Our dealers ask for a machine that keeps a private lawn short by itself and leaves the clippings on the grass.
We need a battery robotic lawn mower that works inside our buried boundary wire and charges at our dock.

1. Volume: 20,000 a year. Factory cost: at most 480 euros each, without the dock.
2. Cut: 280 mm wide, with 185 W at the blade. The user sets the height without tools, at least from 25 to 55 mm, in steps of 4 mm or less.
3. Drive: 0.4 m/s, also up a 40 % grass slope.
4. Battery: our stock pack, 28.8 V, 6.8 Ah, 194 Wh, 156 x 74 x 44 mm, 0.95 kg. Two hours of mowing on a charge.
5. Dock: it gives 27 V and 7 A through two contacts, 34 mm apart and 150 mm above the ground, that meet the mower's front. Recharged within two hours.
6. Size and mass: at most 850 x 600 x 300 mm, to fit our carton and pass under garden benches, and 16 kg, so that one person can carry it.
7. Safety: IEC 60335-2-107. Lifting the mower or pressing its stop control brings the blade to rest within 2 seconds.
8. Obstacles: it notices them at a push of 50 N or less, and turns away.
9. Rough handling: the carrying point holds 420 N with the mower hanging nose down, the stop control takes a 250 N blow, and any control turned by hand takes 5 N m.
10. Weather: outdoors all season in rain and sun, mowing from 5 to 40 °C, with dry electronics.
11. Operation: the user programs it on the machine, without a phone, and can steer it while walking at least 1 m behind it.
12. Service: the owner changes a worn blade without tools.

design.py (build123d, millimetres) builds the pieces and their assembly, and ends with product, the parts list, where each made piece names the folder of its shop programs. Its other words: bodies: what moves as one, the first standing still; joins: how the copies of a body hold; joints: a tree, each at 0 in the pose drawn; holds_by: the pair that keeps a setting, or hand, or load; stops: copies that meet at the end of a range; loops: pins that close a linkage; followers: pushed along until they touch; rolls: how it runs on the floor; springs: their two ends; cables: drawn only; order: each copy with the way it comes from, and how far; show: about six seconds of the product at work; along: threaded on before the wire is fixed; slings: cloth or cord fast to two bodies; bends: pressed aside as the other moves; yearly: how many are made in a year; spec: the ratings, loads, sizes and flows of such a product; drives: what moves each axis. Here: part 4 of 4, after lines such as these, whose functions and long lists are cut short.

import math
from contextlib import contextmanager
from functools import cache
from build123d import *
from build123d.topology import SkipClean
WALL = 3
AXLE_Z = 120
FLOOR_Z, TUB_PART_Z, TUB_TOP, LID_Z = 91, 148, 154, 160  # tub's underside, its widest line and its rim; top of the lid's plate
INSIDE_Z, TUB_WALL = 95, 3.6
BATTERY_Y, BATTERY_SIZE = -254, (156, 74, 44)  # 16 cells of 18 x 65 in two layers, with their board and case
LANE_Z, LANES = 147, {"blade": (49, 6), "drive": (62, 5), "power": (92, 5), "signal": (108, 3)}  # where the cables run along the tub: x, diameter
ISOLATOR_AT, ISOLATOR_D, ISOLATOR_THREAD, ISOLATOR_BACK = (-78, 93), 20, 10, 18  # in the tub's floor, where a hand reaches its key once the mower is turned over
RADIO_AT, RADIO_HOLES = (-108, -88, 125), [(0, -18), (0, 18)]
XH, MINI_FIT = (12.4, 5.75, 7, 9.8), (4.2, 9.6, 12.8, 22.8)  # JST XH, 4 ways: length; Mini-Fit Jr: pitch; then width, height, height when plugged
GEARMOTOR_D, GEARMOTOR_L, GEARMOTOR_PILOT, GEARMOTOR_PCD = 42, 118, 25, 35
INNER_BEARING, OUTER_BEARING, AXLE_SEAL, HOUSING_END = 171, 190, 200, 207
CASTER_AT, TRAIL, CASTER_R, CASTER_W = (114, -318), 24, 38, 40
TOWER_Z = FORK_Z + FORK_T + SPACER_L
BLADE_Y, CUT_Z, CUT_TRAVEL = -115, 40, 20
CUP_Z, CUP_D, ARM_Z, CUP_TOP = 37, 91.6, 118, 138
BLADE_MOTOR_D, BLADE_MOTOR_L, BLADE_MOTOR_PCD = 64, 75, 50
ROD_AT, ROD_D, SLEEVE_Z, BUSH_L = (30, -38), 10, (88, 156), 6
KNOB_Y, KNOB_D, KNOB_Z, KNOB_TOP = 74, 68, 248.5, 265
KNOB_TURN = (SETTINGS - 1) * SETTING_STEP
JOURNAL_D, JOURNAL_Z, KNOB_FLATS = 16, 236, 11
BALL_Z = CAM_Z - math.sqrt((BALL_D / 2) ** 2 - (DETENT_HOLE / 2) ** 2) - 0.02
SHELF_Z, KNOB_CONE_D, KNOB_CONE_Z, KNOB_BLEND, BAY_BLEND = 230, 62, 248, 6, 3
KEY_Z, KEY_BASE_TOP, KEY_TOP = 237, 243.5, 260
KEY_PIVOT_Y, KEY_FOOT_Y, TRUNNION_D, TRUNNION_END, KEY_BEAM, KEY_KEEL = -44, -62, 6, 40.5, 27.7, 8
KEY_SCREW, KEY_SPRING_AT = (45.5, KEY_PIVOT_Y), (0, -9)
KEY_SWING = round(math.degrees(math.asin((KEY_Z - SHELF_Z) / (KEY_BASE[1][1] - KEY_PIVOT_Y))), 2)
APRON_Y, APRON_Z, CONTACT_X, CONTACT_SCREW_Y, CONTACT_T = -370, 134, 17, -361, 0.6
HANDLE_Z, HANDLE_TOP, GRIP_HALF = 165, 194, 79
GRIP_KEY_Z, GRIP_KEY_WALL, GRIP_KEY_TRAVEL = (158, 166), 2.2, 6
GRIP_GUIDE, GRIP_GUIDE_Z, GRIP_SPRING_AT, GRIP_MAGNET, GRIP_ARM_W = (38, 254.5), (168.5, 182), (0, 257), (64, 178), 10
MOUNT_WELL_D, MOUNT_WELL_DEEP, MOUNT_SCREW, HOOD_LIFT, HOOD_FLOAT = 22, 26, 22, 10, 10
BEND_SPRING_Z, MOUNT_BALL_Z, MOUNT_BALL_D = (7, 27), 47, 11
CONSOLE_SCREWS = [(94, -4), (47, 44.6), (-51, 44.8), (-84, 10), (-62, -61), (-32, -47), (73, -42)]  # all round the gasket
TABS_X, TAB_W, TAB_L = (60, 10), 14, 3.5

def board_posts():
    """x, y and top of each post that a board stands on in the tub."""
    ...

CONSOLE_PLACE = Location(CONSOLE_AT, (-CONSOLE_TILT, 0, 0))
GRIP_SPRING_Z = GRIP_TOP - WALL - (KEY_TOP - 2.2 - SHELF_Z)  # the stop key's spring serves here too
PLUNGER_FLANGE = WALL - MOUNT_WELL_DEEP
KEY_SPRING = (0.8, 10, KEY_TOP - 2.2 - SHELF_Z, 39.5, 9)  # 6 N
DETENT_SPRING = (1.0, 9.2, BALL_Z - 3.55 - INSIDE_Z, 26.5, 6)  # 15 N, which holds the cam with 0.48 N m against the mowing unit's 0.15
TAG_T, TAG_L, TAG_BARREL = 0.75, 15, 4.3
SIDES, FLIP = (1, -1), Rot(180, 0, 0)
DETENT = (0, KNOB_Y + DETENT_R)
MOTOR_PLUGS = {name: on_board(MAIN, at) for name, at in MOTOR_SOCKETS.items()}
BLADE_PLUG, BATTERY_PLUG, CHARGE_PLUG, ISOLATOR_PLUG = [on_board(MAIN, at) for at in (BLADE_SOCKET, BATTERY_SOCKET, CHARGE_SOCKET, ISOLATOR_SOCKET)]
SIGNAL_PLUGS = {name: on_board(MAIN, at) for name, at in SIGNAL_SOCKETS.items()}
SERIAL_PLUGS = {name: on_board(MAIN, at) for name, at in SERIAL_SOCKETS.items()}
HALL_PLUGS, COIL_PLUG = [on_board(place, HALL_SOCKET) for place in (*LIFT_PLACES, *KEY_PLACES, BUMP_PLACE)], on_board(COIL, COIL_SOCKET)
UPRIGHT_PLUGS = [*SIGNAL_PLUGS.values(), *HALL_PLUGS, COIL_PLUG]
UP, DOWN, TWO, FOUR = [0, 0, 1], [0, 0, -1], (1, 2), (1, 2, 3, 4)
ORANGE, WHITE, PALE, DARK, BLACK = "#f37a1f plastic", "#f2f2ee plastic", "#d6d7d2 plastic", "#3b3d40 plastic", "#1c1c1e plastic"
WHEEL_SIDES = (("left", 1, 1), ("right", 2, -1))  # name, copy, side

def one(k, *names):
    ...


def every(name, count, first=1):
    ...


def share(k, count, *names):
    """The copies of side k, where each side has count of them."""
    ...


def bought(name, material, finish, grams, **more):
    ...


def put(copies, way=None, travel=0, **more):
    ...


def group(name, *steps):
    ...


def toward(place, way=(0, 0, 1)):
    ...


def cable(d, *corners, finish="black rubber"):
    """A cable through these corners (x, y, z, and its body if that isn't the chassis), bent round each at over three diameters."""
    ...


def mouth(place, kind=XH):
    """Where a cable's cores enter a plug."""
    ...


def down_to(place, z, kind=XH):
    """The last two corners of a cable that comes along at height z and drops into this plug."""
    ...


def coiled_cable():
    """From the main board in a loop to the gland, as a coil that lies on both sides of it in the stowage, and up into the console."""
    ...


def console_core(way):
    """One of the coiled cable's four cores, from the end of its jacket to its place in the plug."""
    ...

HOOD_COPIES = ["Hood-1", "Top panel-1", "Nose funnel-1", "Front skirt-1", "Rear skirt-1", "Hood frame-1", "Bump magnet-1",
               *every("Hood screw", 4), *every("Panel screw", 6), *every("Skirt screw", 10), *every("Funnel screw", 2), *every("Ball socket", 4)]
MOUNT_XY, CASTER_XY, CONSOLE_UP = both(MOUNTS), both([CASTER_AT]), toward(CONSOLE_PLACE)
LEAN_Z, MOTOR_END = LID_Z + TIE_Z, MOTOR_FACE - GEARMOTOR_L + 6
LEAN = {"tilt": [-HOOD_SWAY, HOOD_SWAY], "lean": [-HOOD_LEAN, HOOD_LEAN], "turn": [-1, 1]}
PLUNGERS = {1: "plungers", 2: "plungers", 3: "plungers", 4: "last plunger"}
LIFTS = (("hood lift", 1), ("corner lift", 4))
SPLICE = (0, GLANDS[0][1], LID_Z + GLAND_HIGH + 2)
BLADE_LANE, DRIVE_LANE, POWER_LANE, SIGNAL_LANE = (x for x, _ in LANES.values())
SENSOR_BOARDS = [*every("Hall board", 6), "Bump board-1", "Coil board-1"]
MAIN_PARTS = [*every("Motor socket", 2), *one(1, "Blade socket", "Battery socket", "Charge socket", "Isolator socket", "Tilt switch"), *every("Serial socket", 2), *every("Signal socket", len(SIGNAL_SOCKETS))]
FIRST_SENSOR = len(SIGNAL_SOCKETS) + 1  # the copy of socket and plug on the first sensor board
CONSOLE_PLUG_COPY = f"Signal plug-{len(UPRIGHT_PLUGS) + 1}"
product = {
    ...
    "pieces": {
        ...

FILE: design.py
        "Isolator key": bought("sealed push-pull power connector, short plug with its 2 ways bridged, 25 A", "PA6", ORANGE, 14),
        "Tilt switch": bought("sealed ball tilt switch, opens past 45 degrees in any direction", "steel", "tin", 2),
        "Serial socket": bought("JST XH board header, 5 ways", "PA6", WHITE, 0.5),
        "Serial plug": bought("JST XH keyed plug, 5 ways", "PA6", WHITE, 0.5),
        "Signal socket": bought("JST XH board header, 4 ways", "PA6", WHITE, 0.4),
        "Console socket": bought("JST XH board header, 4 ways, side entry", "PA6", WHITE, 0.5),
        "Signal plug": bought("JST XH keyed plug, 4 ways", "PA6", WHITE, 0.4),
    },
    "bodies": {
        "chassis": ["Tub-1"],
        **{f"{side} wheel": [*one(k, "Gearmotor shaft", "Drive coupler", "Axle", "Axle circlip", "Drive pin", "Wheel", "Tyre", "Wheel washer", "Wheel screw", "Wheel cap"),
                             *share(k, 2, "Axle bearing inner ring")] for side, k, _ in WHEEL_SIDES},
        **{f"{side} fork": [*one(k, "Caster fork", "Caster stem", "Stem spacer", "Stem sleeve", "Stem clip", "Caster axle", "Caster clip"),
                            *share(k, 2, "Stem bearing inner ring", "Caster bearing inner ring", "Caster spacer")] for side, k, _ in WHEEL_SIDES},
        **{f"{side} caster": share(k, 2, "Caster wheel half", "Caster bearing outer ring") for side, k, _ in WHEEL_SIDES},
        "mowing unit": [*one(1, "Motor carrier", "Blade motor", "Spindle seal", "Deck"), *share(1, 4, "Guide bush", "Blade motor washer", "Blade motor screw", "Deck screw")],
        "blade": one(1, "Blade motor rotor", "Spindle washer", "Driver disc", "Blade", "Blade clamp", "Blade nut"),
        "knob": one(1, "Height cam", "Knob O-ring", "Height knob"),
        "detent": ["Detent ball-1"],
        "stop key": one(1, "Stop key", "Key magnet"),
        "grip key": one(1, "Grip key", "Grip magnet"),
        "plungers": [*every("Plunger", 3), *every("Lift magnet", 3)],
        "last plunger": one(4, "Plunger", "Lift magnet"),
        **{f"post {k}": one(k, "Ball stud", "Tie pin") for k in FOUR},
        "hood": HOOD_COPIES,
    },

    "joins": [
        *[j for k in TWO for j in (
            [*one(k, "Tyre", "Wheel"), "overmould"], [*one(k, "Wheel cap", "Wheel"), "snap"], [*one(k, "Drive pin", "Axle"), "press"], [*one(k, "Axle seal", "Axle housing"), "press"],
            [*one(k, "Caster stem", "Caster fork"), "weld"], [*share(k, 2, "Caster wheel half"), "weld"],  # a projection weld under the head, and an ultrasonic one
            [f"Bump buffer-{k}", "Lid-1", "glue"], [*one(k, "Ring terminal", "Charging contact"), "solder"], [*one(k, "Axle circlip", "Axle"), "snap"], [f"Battery pad-{k}", "Battery-1", "glue"])],
        *[j for k in FOUR for j in (
            [f"Axle bearing outer ring-{k}", f"Axle housing-{(k + 1) // 2}", "press"], [f"Axle bearing inner ring-{k}", f"Axle-{(k + 1) // 2}", "press"],
            [f"Stem bearing outer ring-{k}", "Tub-1", "press"], [*one(k, "Caster bearing outer ring", "Caster wheel half"), "press"],
            [f"Guide bush-{k}", "Motor carrier-1", "press"], [f"Ball socket-{k}", "Hood frame-1", "snap"], [*one(k, "Lift magnet", "Plunger"), "glue"],
            [*one(k, "Mount boot", "Mount cap"), "snap"])],  # the boot is stretched into the groove under the cap's bead
        ["Spindle seal-1", "Motor carrier-1", "press"], ["Garter-1", "Bellows-1", "clamp"], ["Blade clamp-1", "Blade nut-1", "overmould"],
        ["Bellows-1", "Tub-1", "press"],  # its upper collar is stretched on under the garter, and the deck clamps its foot
        ["Height knob-1", "Knob O-ring-1", "press"], ["Knob O-ring-1", "Height cam-1", "press"],
        ["Bump magnet-1", "Hood frame-1", "glue"], ["Key magnet-1", "Stop key-1", "glue"], ["Grip magnet-1", "Grip key-1", "glue"], ["Seat magnet-1", "Lid-1", "glue"], ["Lid seal-1", "Lid-1", "glue"],
        ["Console bottom-1", "Lid-1", "snap"],  # the user pulls the console back over its barb, and lifts it out on its coiled cable
        ["Fascia-1", "Console top-1", "glue"], ["Fascia-1", "Display-1", "glue"], ["Rain sensor-1", "Console top-1", "glue"],
        ["Keypad-1", "Console top-1", "glue"], ["Console gasket-1", "Console bottom-1", "glue"],  # all five by adhesive films
        *[[copy, "Console board-1", "solder"] for copy in one(1, "Display", "Rain sensor", "Console socket")], ["Grommet-1", "Console bottom-1", "snap"],
        *[[copy, "Main board-1", "solder"] for copy in MAIN_PARTS],
        *[[f"Signal socket-{k}", host, "solder"] for k, host in enumerate(SENSOR_BOARDS, FIRST_SENSOR)],
        # Each plug latches in its socket, and is undone by hand
        *[[*one(k, f"{kind} plug", f"{kind} socket"), "press"] for kind, count in (("Motor", 2), ("Blade", 1), ("Battery", 1), ("Charge", 1), ("Isolator", 1), ("Serial", 2), ("Signal", len(UPRIGHT_PLUGS))) for k in range(1, count + 1)],
        [CONSOLE_PLUG_COPY, "Console socket-1", "press"],
        ["Isolator key-1", "Isolator-1", "press"],  # the owner pulls it out before a blade change
    ],
    "joints": [
        *[joint for (side, k, s), (x, y) in zip(WHEEL_SIDES, CASTER_XY) for joint in (
            {"name": f"{side} wheel", "type": "hinge", "on": "chassis", "moves": f"{side} wheel", "at": [s * OUTER_BEARING, 0, AXLE_Z], "axis": [1, 0, 0]},
            {"name": f"{side} swivel", "type": "hinge", "on": "chassis", "moves": f"{side} fork", "at": [x, y, TOWER_Z], "axis": UP},
            {"name": f"{side} caster", "type": "hinge", "on": f"{side} fork", "moves": f"{side} caster", "at": [x, y + TRAIL, CASTER_R], "axis": [1, 0, 0]})],
        {"name": "knob", "type": "hinge", "on": "chassis", "moves": "knob", "at": [0, KNOB_Y, JOURNAL_Z], "axis": UP, "range": [-KNOB_TURN / 2, KNOB_TURN / 2],
         "holds_by": ["Detent ball-1", "Height cam-1"]},
        {"name": "detent", "type": "slide", "on": "chassis", "moves": "detent", "at": [*DETENT, BALL_Z], "axis": UP, "range": [-1.6, 0]},
        {"name": "height", "type": "slide", "on": "chassis", "moves": "mowing unit", "at": [*ROD_AT, CUT_Z + ARM_Z], "axis": UP, "range": [-CUT_TRAVEL, CUT_TRAVEL]},
        {"name": "blade", "type": "hinge", "on": "mowing unit", "moves": "blade", "at": [0, BLADE_Y, CUT_Z + CUP_Z + 10], "axis": UP},
        {"name": "stop key", "type": "hinge", "on": "chassis", "moves": "stop key", "at": [0, KEY_PIVOT_Y, KEY_Z], "axis": [-1, 0, 0], "range": [0, KEY_SWING]},
        {"name": "grip key", "type": "slide", "on": "chassis", "moves": "grip key", "at": [*GRIP_SPRING_AT, GRIP_GUIDE_Z[0]], "axis": UP, "range": [0, GRIP_KEY_TRAVEL]},
        *[{"name": name, "type": "slide", "on": "chassis", "moves": PLUNGERS[k], "at": [*MOUNT_XY[k - 1], LID_Z], "axis": UP, "range": [0, HOOD_LIFT]} for name, k in LIFTS],
        *[{"name": f"post {k}", "type": "ball", "on": PLUNGERS[k], "moves": f"post {k}", "at": [*p, LEAN_Z], "axis": UP, "range": LEAN} for k, p in zip(FOUR, MOUNT_XY)],
        {"name": "hood", "type": "ball", "on": "post 1", "moves": "hood", "at": [*MOUNT_XY[0], LID_Z + MOUNT_BALL_Z], "axis": UP, "range": LEAN},
    ],
    "loops": [{"between": [f"post {k}", "hood"], "type": "ball", "at": [*p, LID_Z + MOUNT_BALL_Z], "axis": UP} for k, p in zip(FOUR[1:], MOUNT_XY[1:])],
    "followers": [{"joint": "height", "between": ["Motor carrier-1", "Height cam-1"], "toward": -1}, {"joint": "detent", "between": ["Detent ball-1", "Height cam-1"], "toward": 1}],
    "stops": [
        {"joint": "knob", "at": -KNOB_TURN / 2, "between": ["Height cam-1", "Motor carrier-1"]}, {"joint": "knob", "at": KNOB_TURN / 2, "between": ["Height cam-1", "Motor carrier-1"]},
        {"joint": "stop key", "at": 0, "between": ["Stop key-1", "Lid-1"]}, {"joint": "stop key", "at": KEY_SWING, "between": ["Stop key-1", "Lid-1"]},
        {"joint": "grip key", "at": 0, "between": ["Grip key-1", "Grip washer-1"]}, {"joint": "grip key", "at": GRIP_KEY_TRAVEL, "between": ["Grip key-1", "Handle-1"]},
        *[{"joint": name, "at": at, "between": [f"Plunger-{k}", other]} for name, k in LIFTS for at, other in ((0, "Lid-1"), (HOOD_LIFT, f"Mount cap-{k}"))],
    ],
    "springs": [
        *[spring for k, p in zip(FOUR, MOUNT_XY) for spring in (
            {"copy": f"Lift spring-{k}", "from": [PLUNGERS[k], [*p, LID_Z + PLUNGER_FLANGE]], "to": ["chassis", [*p, LID_Z]]},
            {"copy": f"Bend spring-{k}", "from": [PLUNGERS[k], [*p, LID_Z + BEND_SPRING_Z[0]]], "to": [f"post {k}", [*p, LID_Z + BEND_SPRING_Z[1]]]})],
        {"copy": "Key spring-1", "from": ["chassis", [*KEY_SPRING_AT, SHELF_Z]], "to": ["stop key", [*KEY_SPRING_AT, SHELF_Z + KEY_SPRING[2]]]},
        {"copy": "Key spring-2", "from": ["grip key", [*GRIP_SPRING_AT, GRIP_SPRING_Z]], "to": ["chassis", [*GRIP_SPRING_AT, GRIP_SPRING_Z + KEY_SPRING[2]]]},
        {"copy": "Detent spring-1", "from": ["chassis", [*DETENT, INSIDE_Z]], "to": ["detent", [*DETENT, INSIDE_Z + DETENT_SPRING[2]]]},
    ],
    "bends": [[f"Bump buffer-{k}", "Hood frame-1"] for k in TWO],
    "slings": [["Bellows-1", "chassis", "mowing unit"], *[[f"Mount boot-{k}", "chassis", f"post {k}"] for k in FOUR]],
    "rolls": {"along": [0, -1, 0], "wheels": [w for side, k, _ in WHEEL_SIDES for w in ([f"{side} wheel", f"Tyre-{k}"], [f"{side} caster", *share(k, 2, "Caster wheel half")])]},
    "drives": [
        *[{"joint": f"{side} wheel", "by": one(k, "Gearmotor", "Gearmotor shaft"), "rated": 4.5, "peak": 8, "speed": 240} for side, k, _ in WHEEL_SIDES],
        {"joint": "blade", "by": one(1, "Blade motor", "Blade motor rotor"), "rated": 0.56, "peak": 0.94, "speed": 18900},  # its peak is the current limit's
    ],
    # Rails
    #   +BATT  28.8 V from the pack, 18 A at most, by the battery cable to J1, from J16 through the isolator's key and back, two ways each, and through the main switch Q13: the three motor bridges and both converters
    #          The controller lets Q13 go for shipping and winter, and nothing then draws on the pack; the dock's voltage switches it on again
    #   DOCK   27 V, 7 A from the nose contacts, by the charge cable to J5, through a fuse: the buck-boost charger U9, 5.5 A to 33.2 V, open both ways when off, and its switch Q12
    #   +12V   0.5 A from U10: the blade's gate drivers
    #   +5V    1 A from U11: the motors' Hall sensors, radio, console, buzzer, stop logic, current limits and the 3.3 V regulator
    #   +3V3   0.2 A from U12: controller, tilt sensor, and the Hall, bump and coil boards
    # Loads and inputs
    #   left and right gearmotor  1.4 A, limited to 2.4 A in each phase; drivers U2 and U3, which the controller watches and resets; phases and Hall sensors share a cable, to J2 and J3
    #   blade motor               7 A, limited to 12 A in each phase; gate drivers U4 to U6 with Q1 to Q6; phases, Hall sensors and thermistor share a cable, to J4
    #   brakes                    none as parts: the stop logic turns the low switches on by itself, and the limits chop the current; the blade stands in 0.7 s
    #   lifts, stop key, grip key six Hall switches, to J6 to J11, that conduct only at rest: any that opens clears both latches of U8, which brakes all three motors
    #                             until the controller sets them anew on the user's confirm key; a linear sensor beside each is the controller's second channel
    #                             a bump at the skirt pitches the hood: after a lift that began with a bump and was over in 0.3 s, it lets the blade stand, sets them itself, warns, and backs away before the blade starts
    #   tilt switch               on the main board, conducts only within 45 degrees of upright: open for 0.2 s, it clears both latches of U8 too, without the controller
    #   others                    bump, a three-axis sensor, to J12; wire coils to J13; console with rain sensor to J14; radio to J15
    # Heat: mowing draws 78 W on average, which warms the sealed chassis by about 22 K and the blade motor by 40 K more; its thermistor slows the mower from 100 C
    # The lid's leads are long enough to be plugged with the lid held 140 over the tub. Those that pass a gland are threaded with bare crimps, and get their housings after
    "cables": [
        *[cable(5, (s * MOTOR_END, GEARMOTOR_D / 2 - 2.4, AXLE_Z), (s * MOTOR_END, 32, AXLE_Z), (s * DRIVE_LANE, 58, LANE_Z), *down_to(MOTOR_PLUGS[f"{side} drive"], LANE_Z, MINI_FIT)) for side, _, s in WHEEL_SIDES],
        cable(6, (-20, BLADE_Y, CUT_Z + CUP_Z + WALL + BLADE_MOTOR_L - 4, "mowing unit"), (-20, BLADE_Y, 198, "mowing unit"), (-BLADE_LANE, -70, 198, "mowing unit"),
              (-BLADE_LANE, 20, 198, "mowing unit"), (-BLADE_LANE, 45, LANE_Z), (-BLADE_LANE, 92, LANE_Z), *down_to(BLADE_PLUG, LANE_Z + 1, MINI_FIT)),  # its bow gives the slack for the cutting height
        cable(5, (-66, BATTERY_Y + BATTERY_SIZE[1] / 2, 125), (-66, -196, 125), (-POWER_LANE, -140, LANE_Z), *down_to(BATTERY_PLUG, LANE_Z, MINI_FIT), finish="red rubber"),
        cable(5, (*ISOLATOR_AT, FLOOR_Z + ISOLATOR_BACK), (*ISOLATOR_AT, LANE_Z), *down_to(ISOLATOR_PLUG, LANE_Z, MINI_FIT), finish="red rubber"),
        cable(5, SPLICE, (0, SPLICE[1], 130), (36, -316, 130), (62, -296, 149), (82, -240, 149), (82, -180, 149), (POWER_LANE, -140, LANE_Z), *down_to(CHARGE_PLUG, LANE_Z, MINI_FIT)),
        *[cable(1.8, (s * CONTACT_X, CONTACT_SCREW_Y + TAG_L, LID_Z + CONTACT_T + 1.65), (s * CONTACT_X, -339, LID_Z + CONTACT_T + 1.65), (s * 12, -335, SPLICE[2] + 6.5),
                (s, SPLICE[1], SPLICE[2] + 6.5), (s, *SPLICE[1:]), finish=colour) for s, colour in zip(SIDES, ("red rubber", "black rubber"))],
        *[cable(3, *down_to(place, 149)[::-1], (s * SIGNAL_LANE, -150, 145), (s * SIGNAL_LANE, 95, 145), *down_to(SIGNAL_PLUGS[f"front {side} lift"], 145), finish="grey rubber")
          for (side, _, s), place in zip(WHEEL_SIDES, HALL_PLUGS)],
        *[cable(3, *down_to(place, 150)[::-1], (mouth(place)[0], 80, 150), (mouth(place)[0], 100, 134), *down_to(SIGNAL_PLUGS[f"rear {side} lift"], 134), finish="grey rubber")
          for (side, _, _), place in zip(WHEEL_SIDES, HALL_PLUGS[2:])],
        cable(3, *down_to(HALL_PLUGS[4], 204)[::-1], (0, 0, 204), (80, 60, 204), (80, 95, 204), (46, 95, 190), (46, 40, 190), (70, 40, 172), (70, 100, 172), *down_to(SIGNAL_PLUGS["stop key"], 172), finish="grey rubber"),
        cable(3, *down_to(HALL_PLUGS[5], 133)[::-1], (GRIP_MAGNET[0], 186, 133), (-40, 186, 133), (-40, 146, 133), (37, 146, 133), *down_to(SIGNAL_PLUGS["grip key"], 133), finish="grey rubber"),
        cable(3, *down_to(HALL_PLUGS[6], 126)[::-1], (86, -178, 126), (SIGNAL_LANE, -135, 149), (SIGNAL_LANE, 95, 149), *down_to(SIGNAL_PLUGS["bump"], 149), finish="grey rubber"),
        cable(3, *down_to(COIL_PLUG, 147)[::-1], (-62, -270, 147), (-82, -180, 153), (-SIGNAL_LANE, -135, 153), (-SIGNAL_LANE, 95, 153), *down_to(SIGNAL_PLUGS["coils"], 153), finish="grey rubber"),
        cable(3, (RADIO_AT[0] + 9, RADIO_AT[1] + 13, RADIO_AT[2] + 3.5), (RADIO_AT[0] + 9, -58, RADIO_AT[2] + 3.5), (-103, -30, 149), (-SIGNAL_LANE, 20, 149), (-SIGNAL_LANE, 95, 149),
              *down_to(SERIAL_PLUGS["radio"], 149), finish="grey rubber"),
        *[console_core(way) for way in (-1.5, -0.5, 0.5, 1.5)],
        coiled_cable(),
    ],
    "order": [
        put("Tub-1"),
        group("isolator", put("Isolator-1"), put("Isolator O-ring-1", UP, 30)), put("@isolator", DOWN, 40), put("Isolator nut-1", UP, 70),
        put(["Stem bearing outer ring-1", "Stem bearing inner ring-1", "Stem bearing outer ring-3", "Stem bearing inner ring-3"], DOWN, 30), put(every("Stem sleeve", 2), UP, 70),
        put(["Stem bearing outer ring-2", "Stem bearing inner ring-2", "Stem bearing outer ring-4", "Stem bearing inner ring-4"], UP, 30),
        *[step for _, k, s in WHEEL_SIDES for out, back in [([s, 0, 0], [-s, 0, 0])] for step in (
            put(one(k, "Gearmotor", "Gearmotor shaft"), path=[[-s * 16, 0, 0], [0, 0, 80]]),
            put(share(k, 4, "Gearmotor washer"), out, 30), put(share(k, 4, "Gearmotor screw"), out, 30), put(f"Drive coupler-{k}", out, 30),
            group(f"axle {k}", put(f"Axle housing-{k}"),
                  put(one(2 * k - 1, "Axle bearing outer ring", "Axle bearing inner ring"), back, 30), put(f"Axle-{k}", back, 90),
                  put(one(2 * k, "Axle bearing outer ring", "Axle bearing inner ring"), out, 60), put(f"Axle circlip-{k}", out, 50), put(f"Axle seal-{k}", out, 50),
                  put(f"Drive pin-{k}", [0, 1, 0], 40), put(f"Housing O-ring-{k}", back, 20)),
            put(f"@axle {k}", out, 30), put(share(k, 4, "Housing screw"), out, 30))],
        group("bellows", put("Bellows-1"), put("Garter-1", UP, 15)), put("@bellows", DOWN, 100),  # while the well is empty, fingers seat the collar from inside, in full view
        put(every("Guide rod", 2), UP, 70), put("Detent spring-1", UP, 40), put("Detent ball-1", UP, 20), put("Height cam-1", UP, 50),
        group("mowing unit", put("Motor carrier-1"), put(["Guide bush-1", "Guide bush-3"], DOWN, 20), put(["Guide bush-2", "Guide bush-4"], UP, 20), put("Spindle seal-1", DOWN, 20),
              put(one(1, "Blade motor", "Blade motor rotor"), UP, 150), put(every("Blade motor washer", 4), DOWN, 30), put(every("Blade motor screw", 4), DOWN, 30)),
        put("@mowing unit", UP, 200),
        put("Deck-1", DOWN, 50), put(every("Deck screw", 4), DOWN, 30), put("Spindle washer-1", DOWN, 40), put("Driver disc-1", DOWN, 50), put("Blade-1", DOWN, 30),
        group("blade clamp", put("Blade nut-1"), put("Blade clamp-1", DOWN, 15)), put("@blade clamp", DOWN, 20),
        group("battery", put("Battery-1"), put("Battery pad-1", DOWN, 10), put("Battery pad-2", UP, 10)),
        put("@battery", UP, 70), put("Battery strap-1", UP, 40), put(every("Strap screw", 2), UP, 30),
        group("main board", put("Main board-1"), put(MAIN_PARTS, UP, 20)),
        *[group(f"sensor {k}", put(host), put(f"Signal socket-{FIRST_SENSOR + k - 1}", DOWN if k in (5, 6, 7) else UP, 20)) for k, host in enumerate(SENSOR_BOARDS, 1)],
        *[put(unit, UP, 70) for unit in ("@main board", *[f"@sensor {k}" for k in (*FOUR, 8)], "Radio module-1")], put(every("Board screw", len(board_posts())), UP, 30),
        put([*every("Motor plug", 2), *one(1, "Blade plug", "Charge plug", "Isolator plug"), *every("Serial plug", 2), *every("Signal plug", FIRST_SENSOR + 3), f"Signal plug-{FIRST_SENSOR + 7}"], UP, 20), put("Battery plug-1", UP, 20),
        group("lid", put("Lid-1"), put([*every("Gland O-ring", 3), "Seat magnet-1"], UP, 60), put([*every("Cable gland", 2), "Vent-1"], UP, 60),
              put(every("Locknut", 3), DOWN, 20), put(every("Bump buffer", 2), [0, -1, 0], 20),
              *[step for k in TWO for step in (group(f"contact {k}", put(f"Charging contact-{k}"), put(f"Ring terminal-{k}", UP, 20)), put(f"@contact {k}", UP, 30))], put(every("Contact screw", 2), UP, 20),
              *[put(f"@sensor {k}", DOWN, 90) for k in (5, 6, 7)], put(every("Sensor screw", 6), DOWN, 20), put(every("Signal plug", 3, FIRST_SENSOR + 4), DOWN, 20), put("Lid seal-1", DOWN, 30)),
        put("@lid", UP, 140), put(every("Lid screw", 14), UP, 30), put("Cam O-ring-1", UP, 30),
        group("grip key", put("Grip key-1"), put("Grip magnet-1", UP, 15)),
        group("handle", put("Handle-1"), put("Key spring-2", DOWN, 40), put("@grip key", DOWN, 40), put(every("Grip washer", 2), DOWN, 20), put(every("Grip screw", 2), DOWN, 30)),
        put("@handle", UP, 60), put(every("Handle screw", 4), DOWN, 50),
        *[step for _, k, s in WHEEL_SIDES for out in [[s, 0, 0]] for step in (
            group(f"wheel {k}", put(f"Wheel-{k}"), put(f"Tyre-{k}", out, 60)), put(f"@wheel {k}", out, 50),
            put(f"Wheel washer-{k}", out, 20), put(f"Wheel screw-{k}", out, 30), put(f"Wheel cap-{k}", out, 30),
            group(f"caster wheel {k}", put(f"Caster wheel half-{2 * k - 1}"), put(f"Caster wheel half-{2 * k}", [-1, 0, 0], 20),
                  *[step for n, way in ((2 * k - 1, [1, 0, 0]), (2 * k, [-1, 0, 0])) for step in (
                      put(one(n, "Caster bearing outer ring", "Caster bearing inner ring"), way, 20), put(f"Caster spacer-{n}", way, 20))]),
            group(f"caster {k}", put(f"Caster fork-{k}"), put(f"Caster stem-{k}", DOWN, 90), put(f"@caster wheel {k}", DOWN, 70), put(f"Caster axle-{k}", [-1, 0, 0], 70),
                  put(f"Caster clip-{k}", [0, 1, 0], 20), put(f"Stem spacer-{k}", UP, 80)),
            put(f"@caster {k}", DOWN, 80), put(f"Stem clip-{k}", [0, 1, 0], 12))],
        *[step for k in FOUR for step in (
            group(f"mount {k}", put(f"Plunger-{k}"), put(f"Tie pin-{k}", DOWN, 70), *[put(copy, UP, 60) for copy in one(k, "Lift spring", "Mount cap", "Bend spring", "Ball stud", "Mount boot")],
                  put(f"Lift magnet-{k}", DOWN, 10), put(f"Cap O-ring-{k}", DOWN, 40)),
            put(f"@mount {k}", UP, 40))],
        put(every("Mount screw", 8), UP, 60),
        put("Key spring-1", UP, 30), group("stop key", put("Stop key-1"), put("Key magnet-1", UP, 15)), put("@stop key", UP, 40), put(every("Key washer", 2), UP, 30), put(every("Key screw", 2), UP, 30),
        group("hood frame", put("Hood frame-1"), put([*every("Ball socket", 4), "Bump magnet-1"], DOWN, 30)), put("@hood frame", UP, 80),
        group("hood", put("Hood-1"), put("Top panel-1", UP, 40), put(every("Panel screw", 6), DOWN, 30), put("Nose funnel-1", DOWN, 80), put(every("Funnel screw", 2), DOWN, 30),
              put(one(1, "Front skirt", "Rear skirt"), DOWN, 100), put(every("Skirt screw", 10), DOWN, 100)),
        put("@hood", UP, 240), put(every("Hood screw", 4), UP, 40), put("Knob O-ring-1", UP, 20), put("Height knob-1", UP, 30),
        group("console board", put("Console board-1"), put("Display-1", CONSOLE_UP, 20), put("Console socket-1", [-v for v in CONSOLE_UP], 20), put(CONSOLE_PLUG_COPY, [-1, 0, 0], 15)),
        group("console bottom", put("Console bottom-1"), put(one(1, "Grommet", "Console gasket"), CONSOLE_UP, 20)),
        group("console", put("Console top-1"), put("Rain sensor-1", CONSOLE_UP, 15), put("Fascia-1", CONSOLE_UP, 10),
              *[put(unit, [-v for v in CONSOLE_UP], 30) for unit in ("Keypad-1", "@console board", "@console bottom", every("Console screw", len(CONSOLE_SCREWS)))]),
        put("@console", path=[toward(CONSOLE_PLACE, (0, TAB_L + 1.5, 0)), [0, 0, 70]]),
        put("Isolator key-1", DOWN, 40),  # until now the boards are dead
    ],
    "show": [
        {"move": {"knob": 135}, "seconds": 1},
        {"move": {"knob": -45}, "seconds": 1},
        {"move": {"roll": 600, "blade": -2160}, "seconds": 2, "steady": True},
        {"move": {**{f"post {k}.lean": 12 for k in FOUR}, "roll": 606, "blade": -2340}, "seconds": 0.3},
        {"move": {**{f"post {k}.lean": 0 for k in FOUR}, "roll": 350, "blade": -3600, "left swivel": 180, "right swivel": 180}, "seconds": 1.4},
        {"move": {"stop key": KEY_SWING, "blade": -3780}, "seconds": 0.4},
        {"move": {"stop key": 0}, "seconds": 0.3},
    ],
    "spec": {"size": [730, 540, 270], "grams": 14000, "volts": 28.8, "watts": 185,
             "work": [{"drive": "knob", "by": "hand", "out": "height", "travel": 2 * CUT_TRAVEL}],
             "loads": [{"on": "Handle-1", "newtons": 420, "way": [0, 1, 0], "at": [0, 260, HANDLE_TOP - 12]},  # three times the mower's weight, hanging nose down
                       {"joint": "left wheel", "newton_metres": 8}, {"joint": "knob", "newton_metres": 5}, {"joint": "stop key", "newtons": 250}]},
}
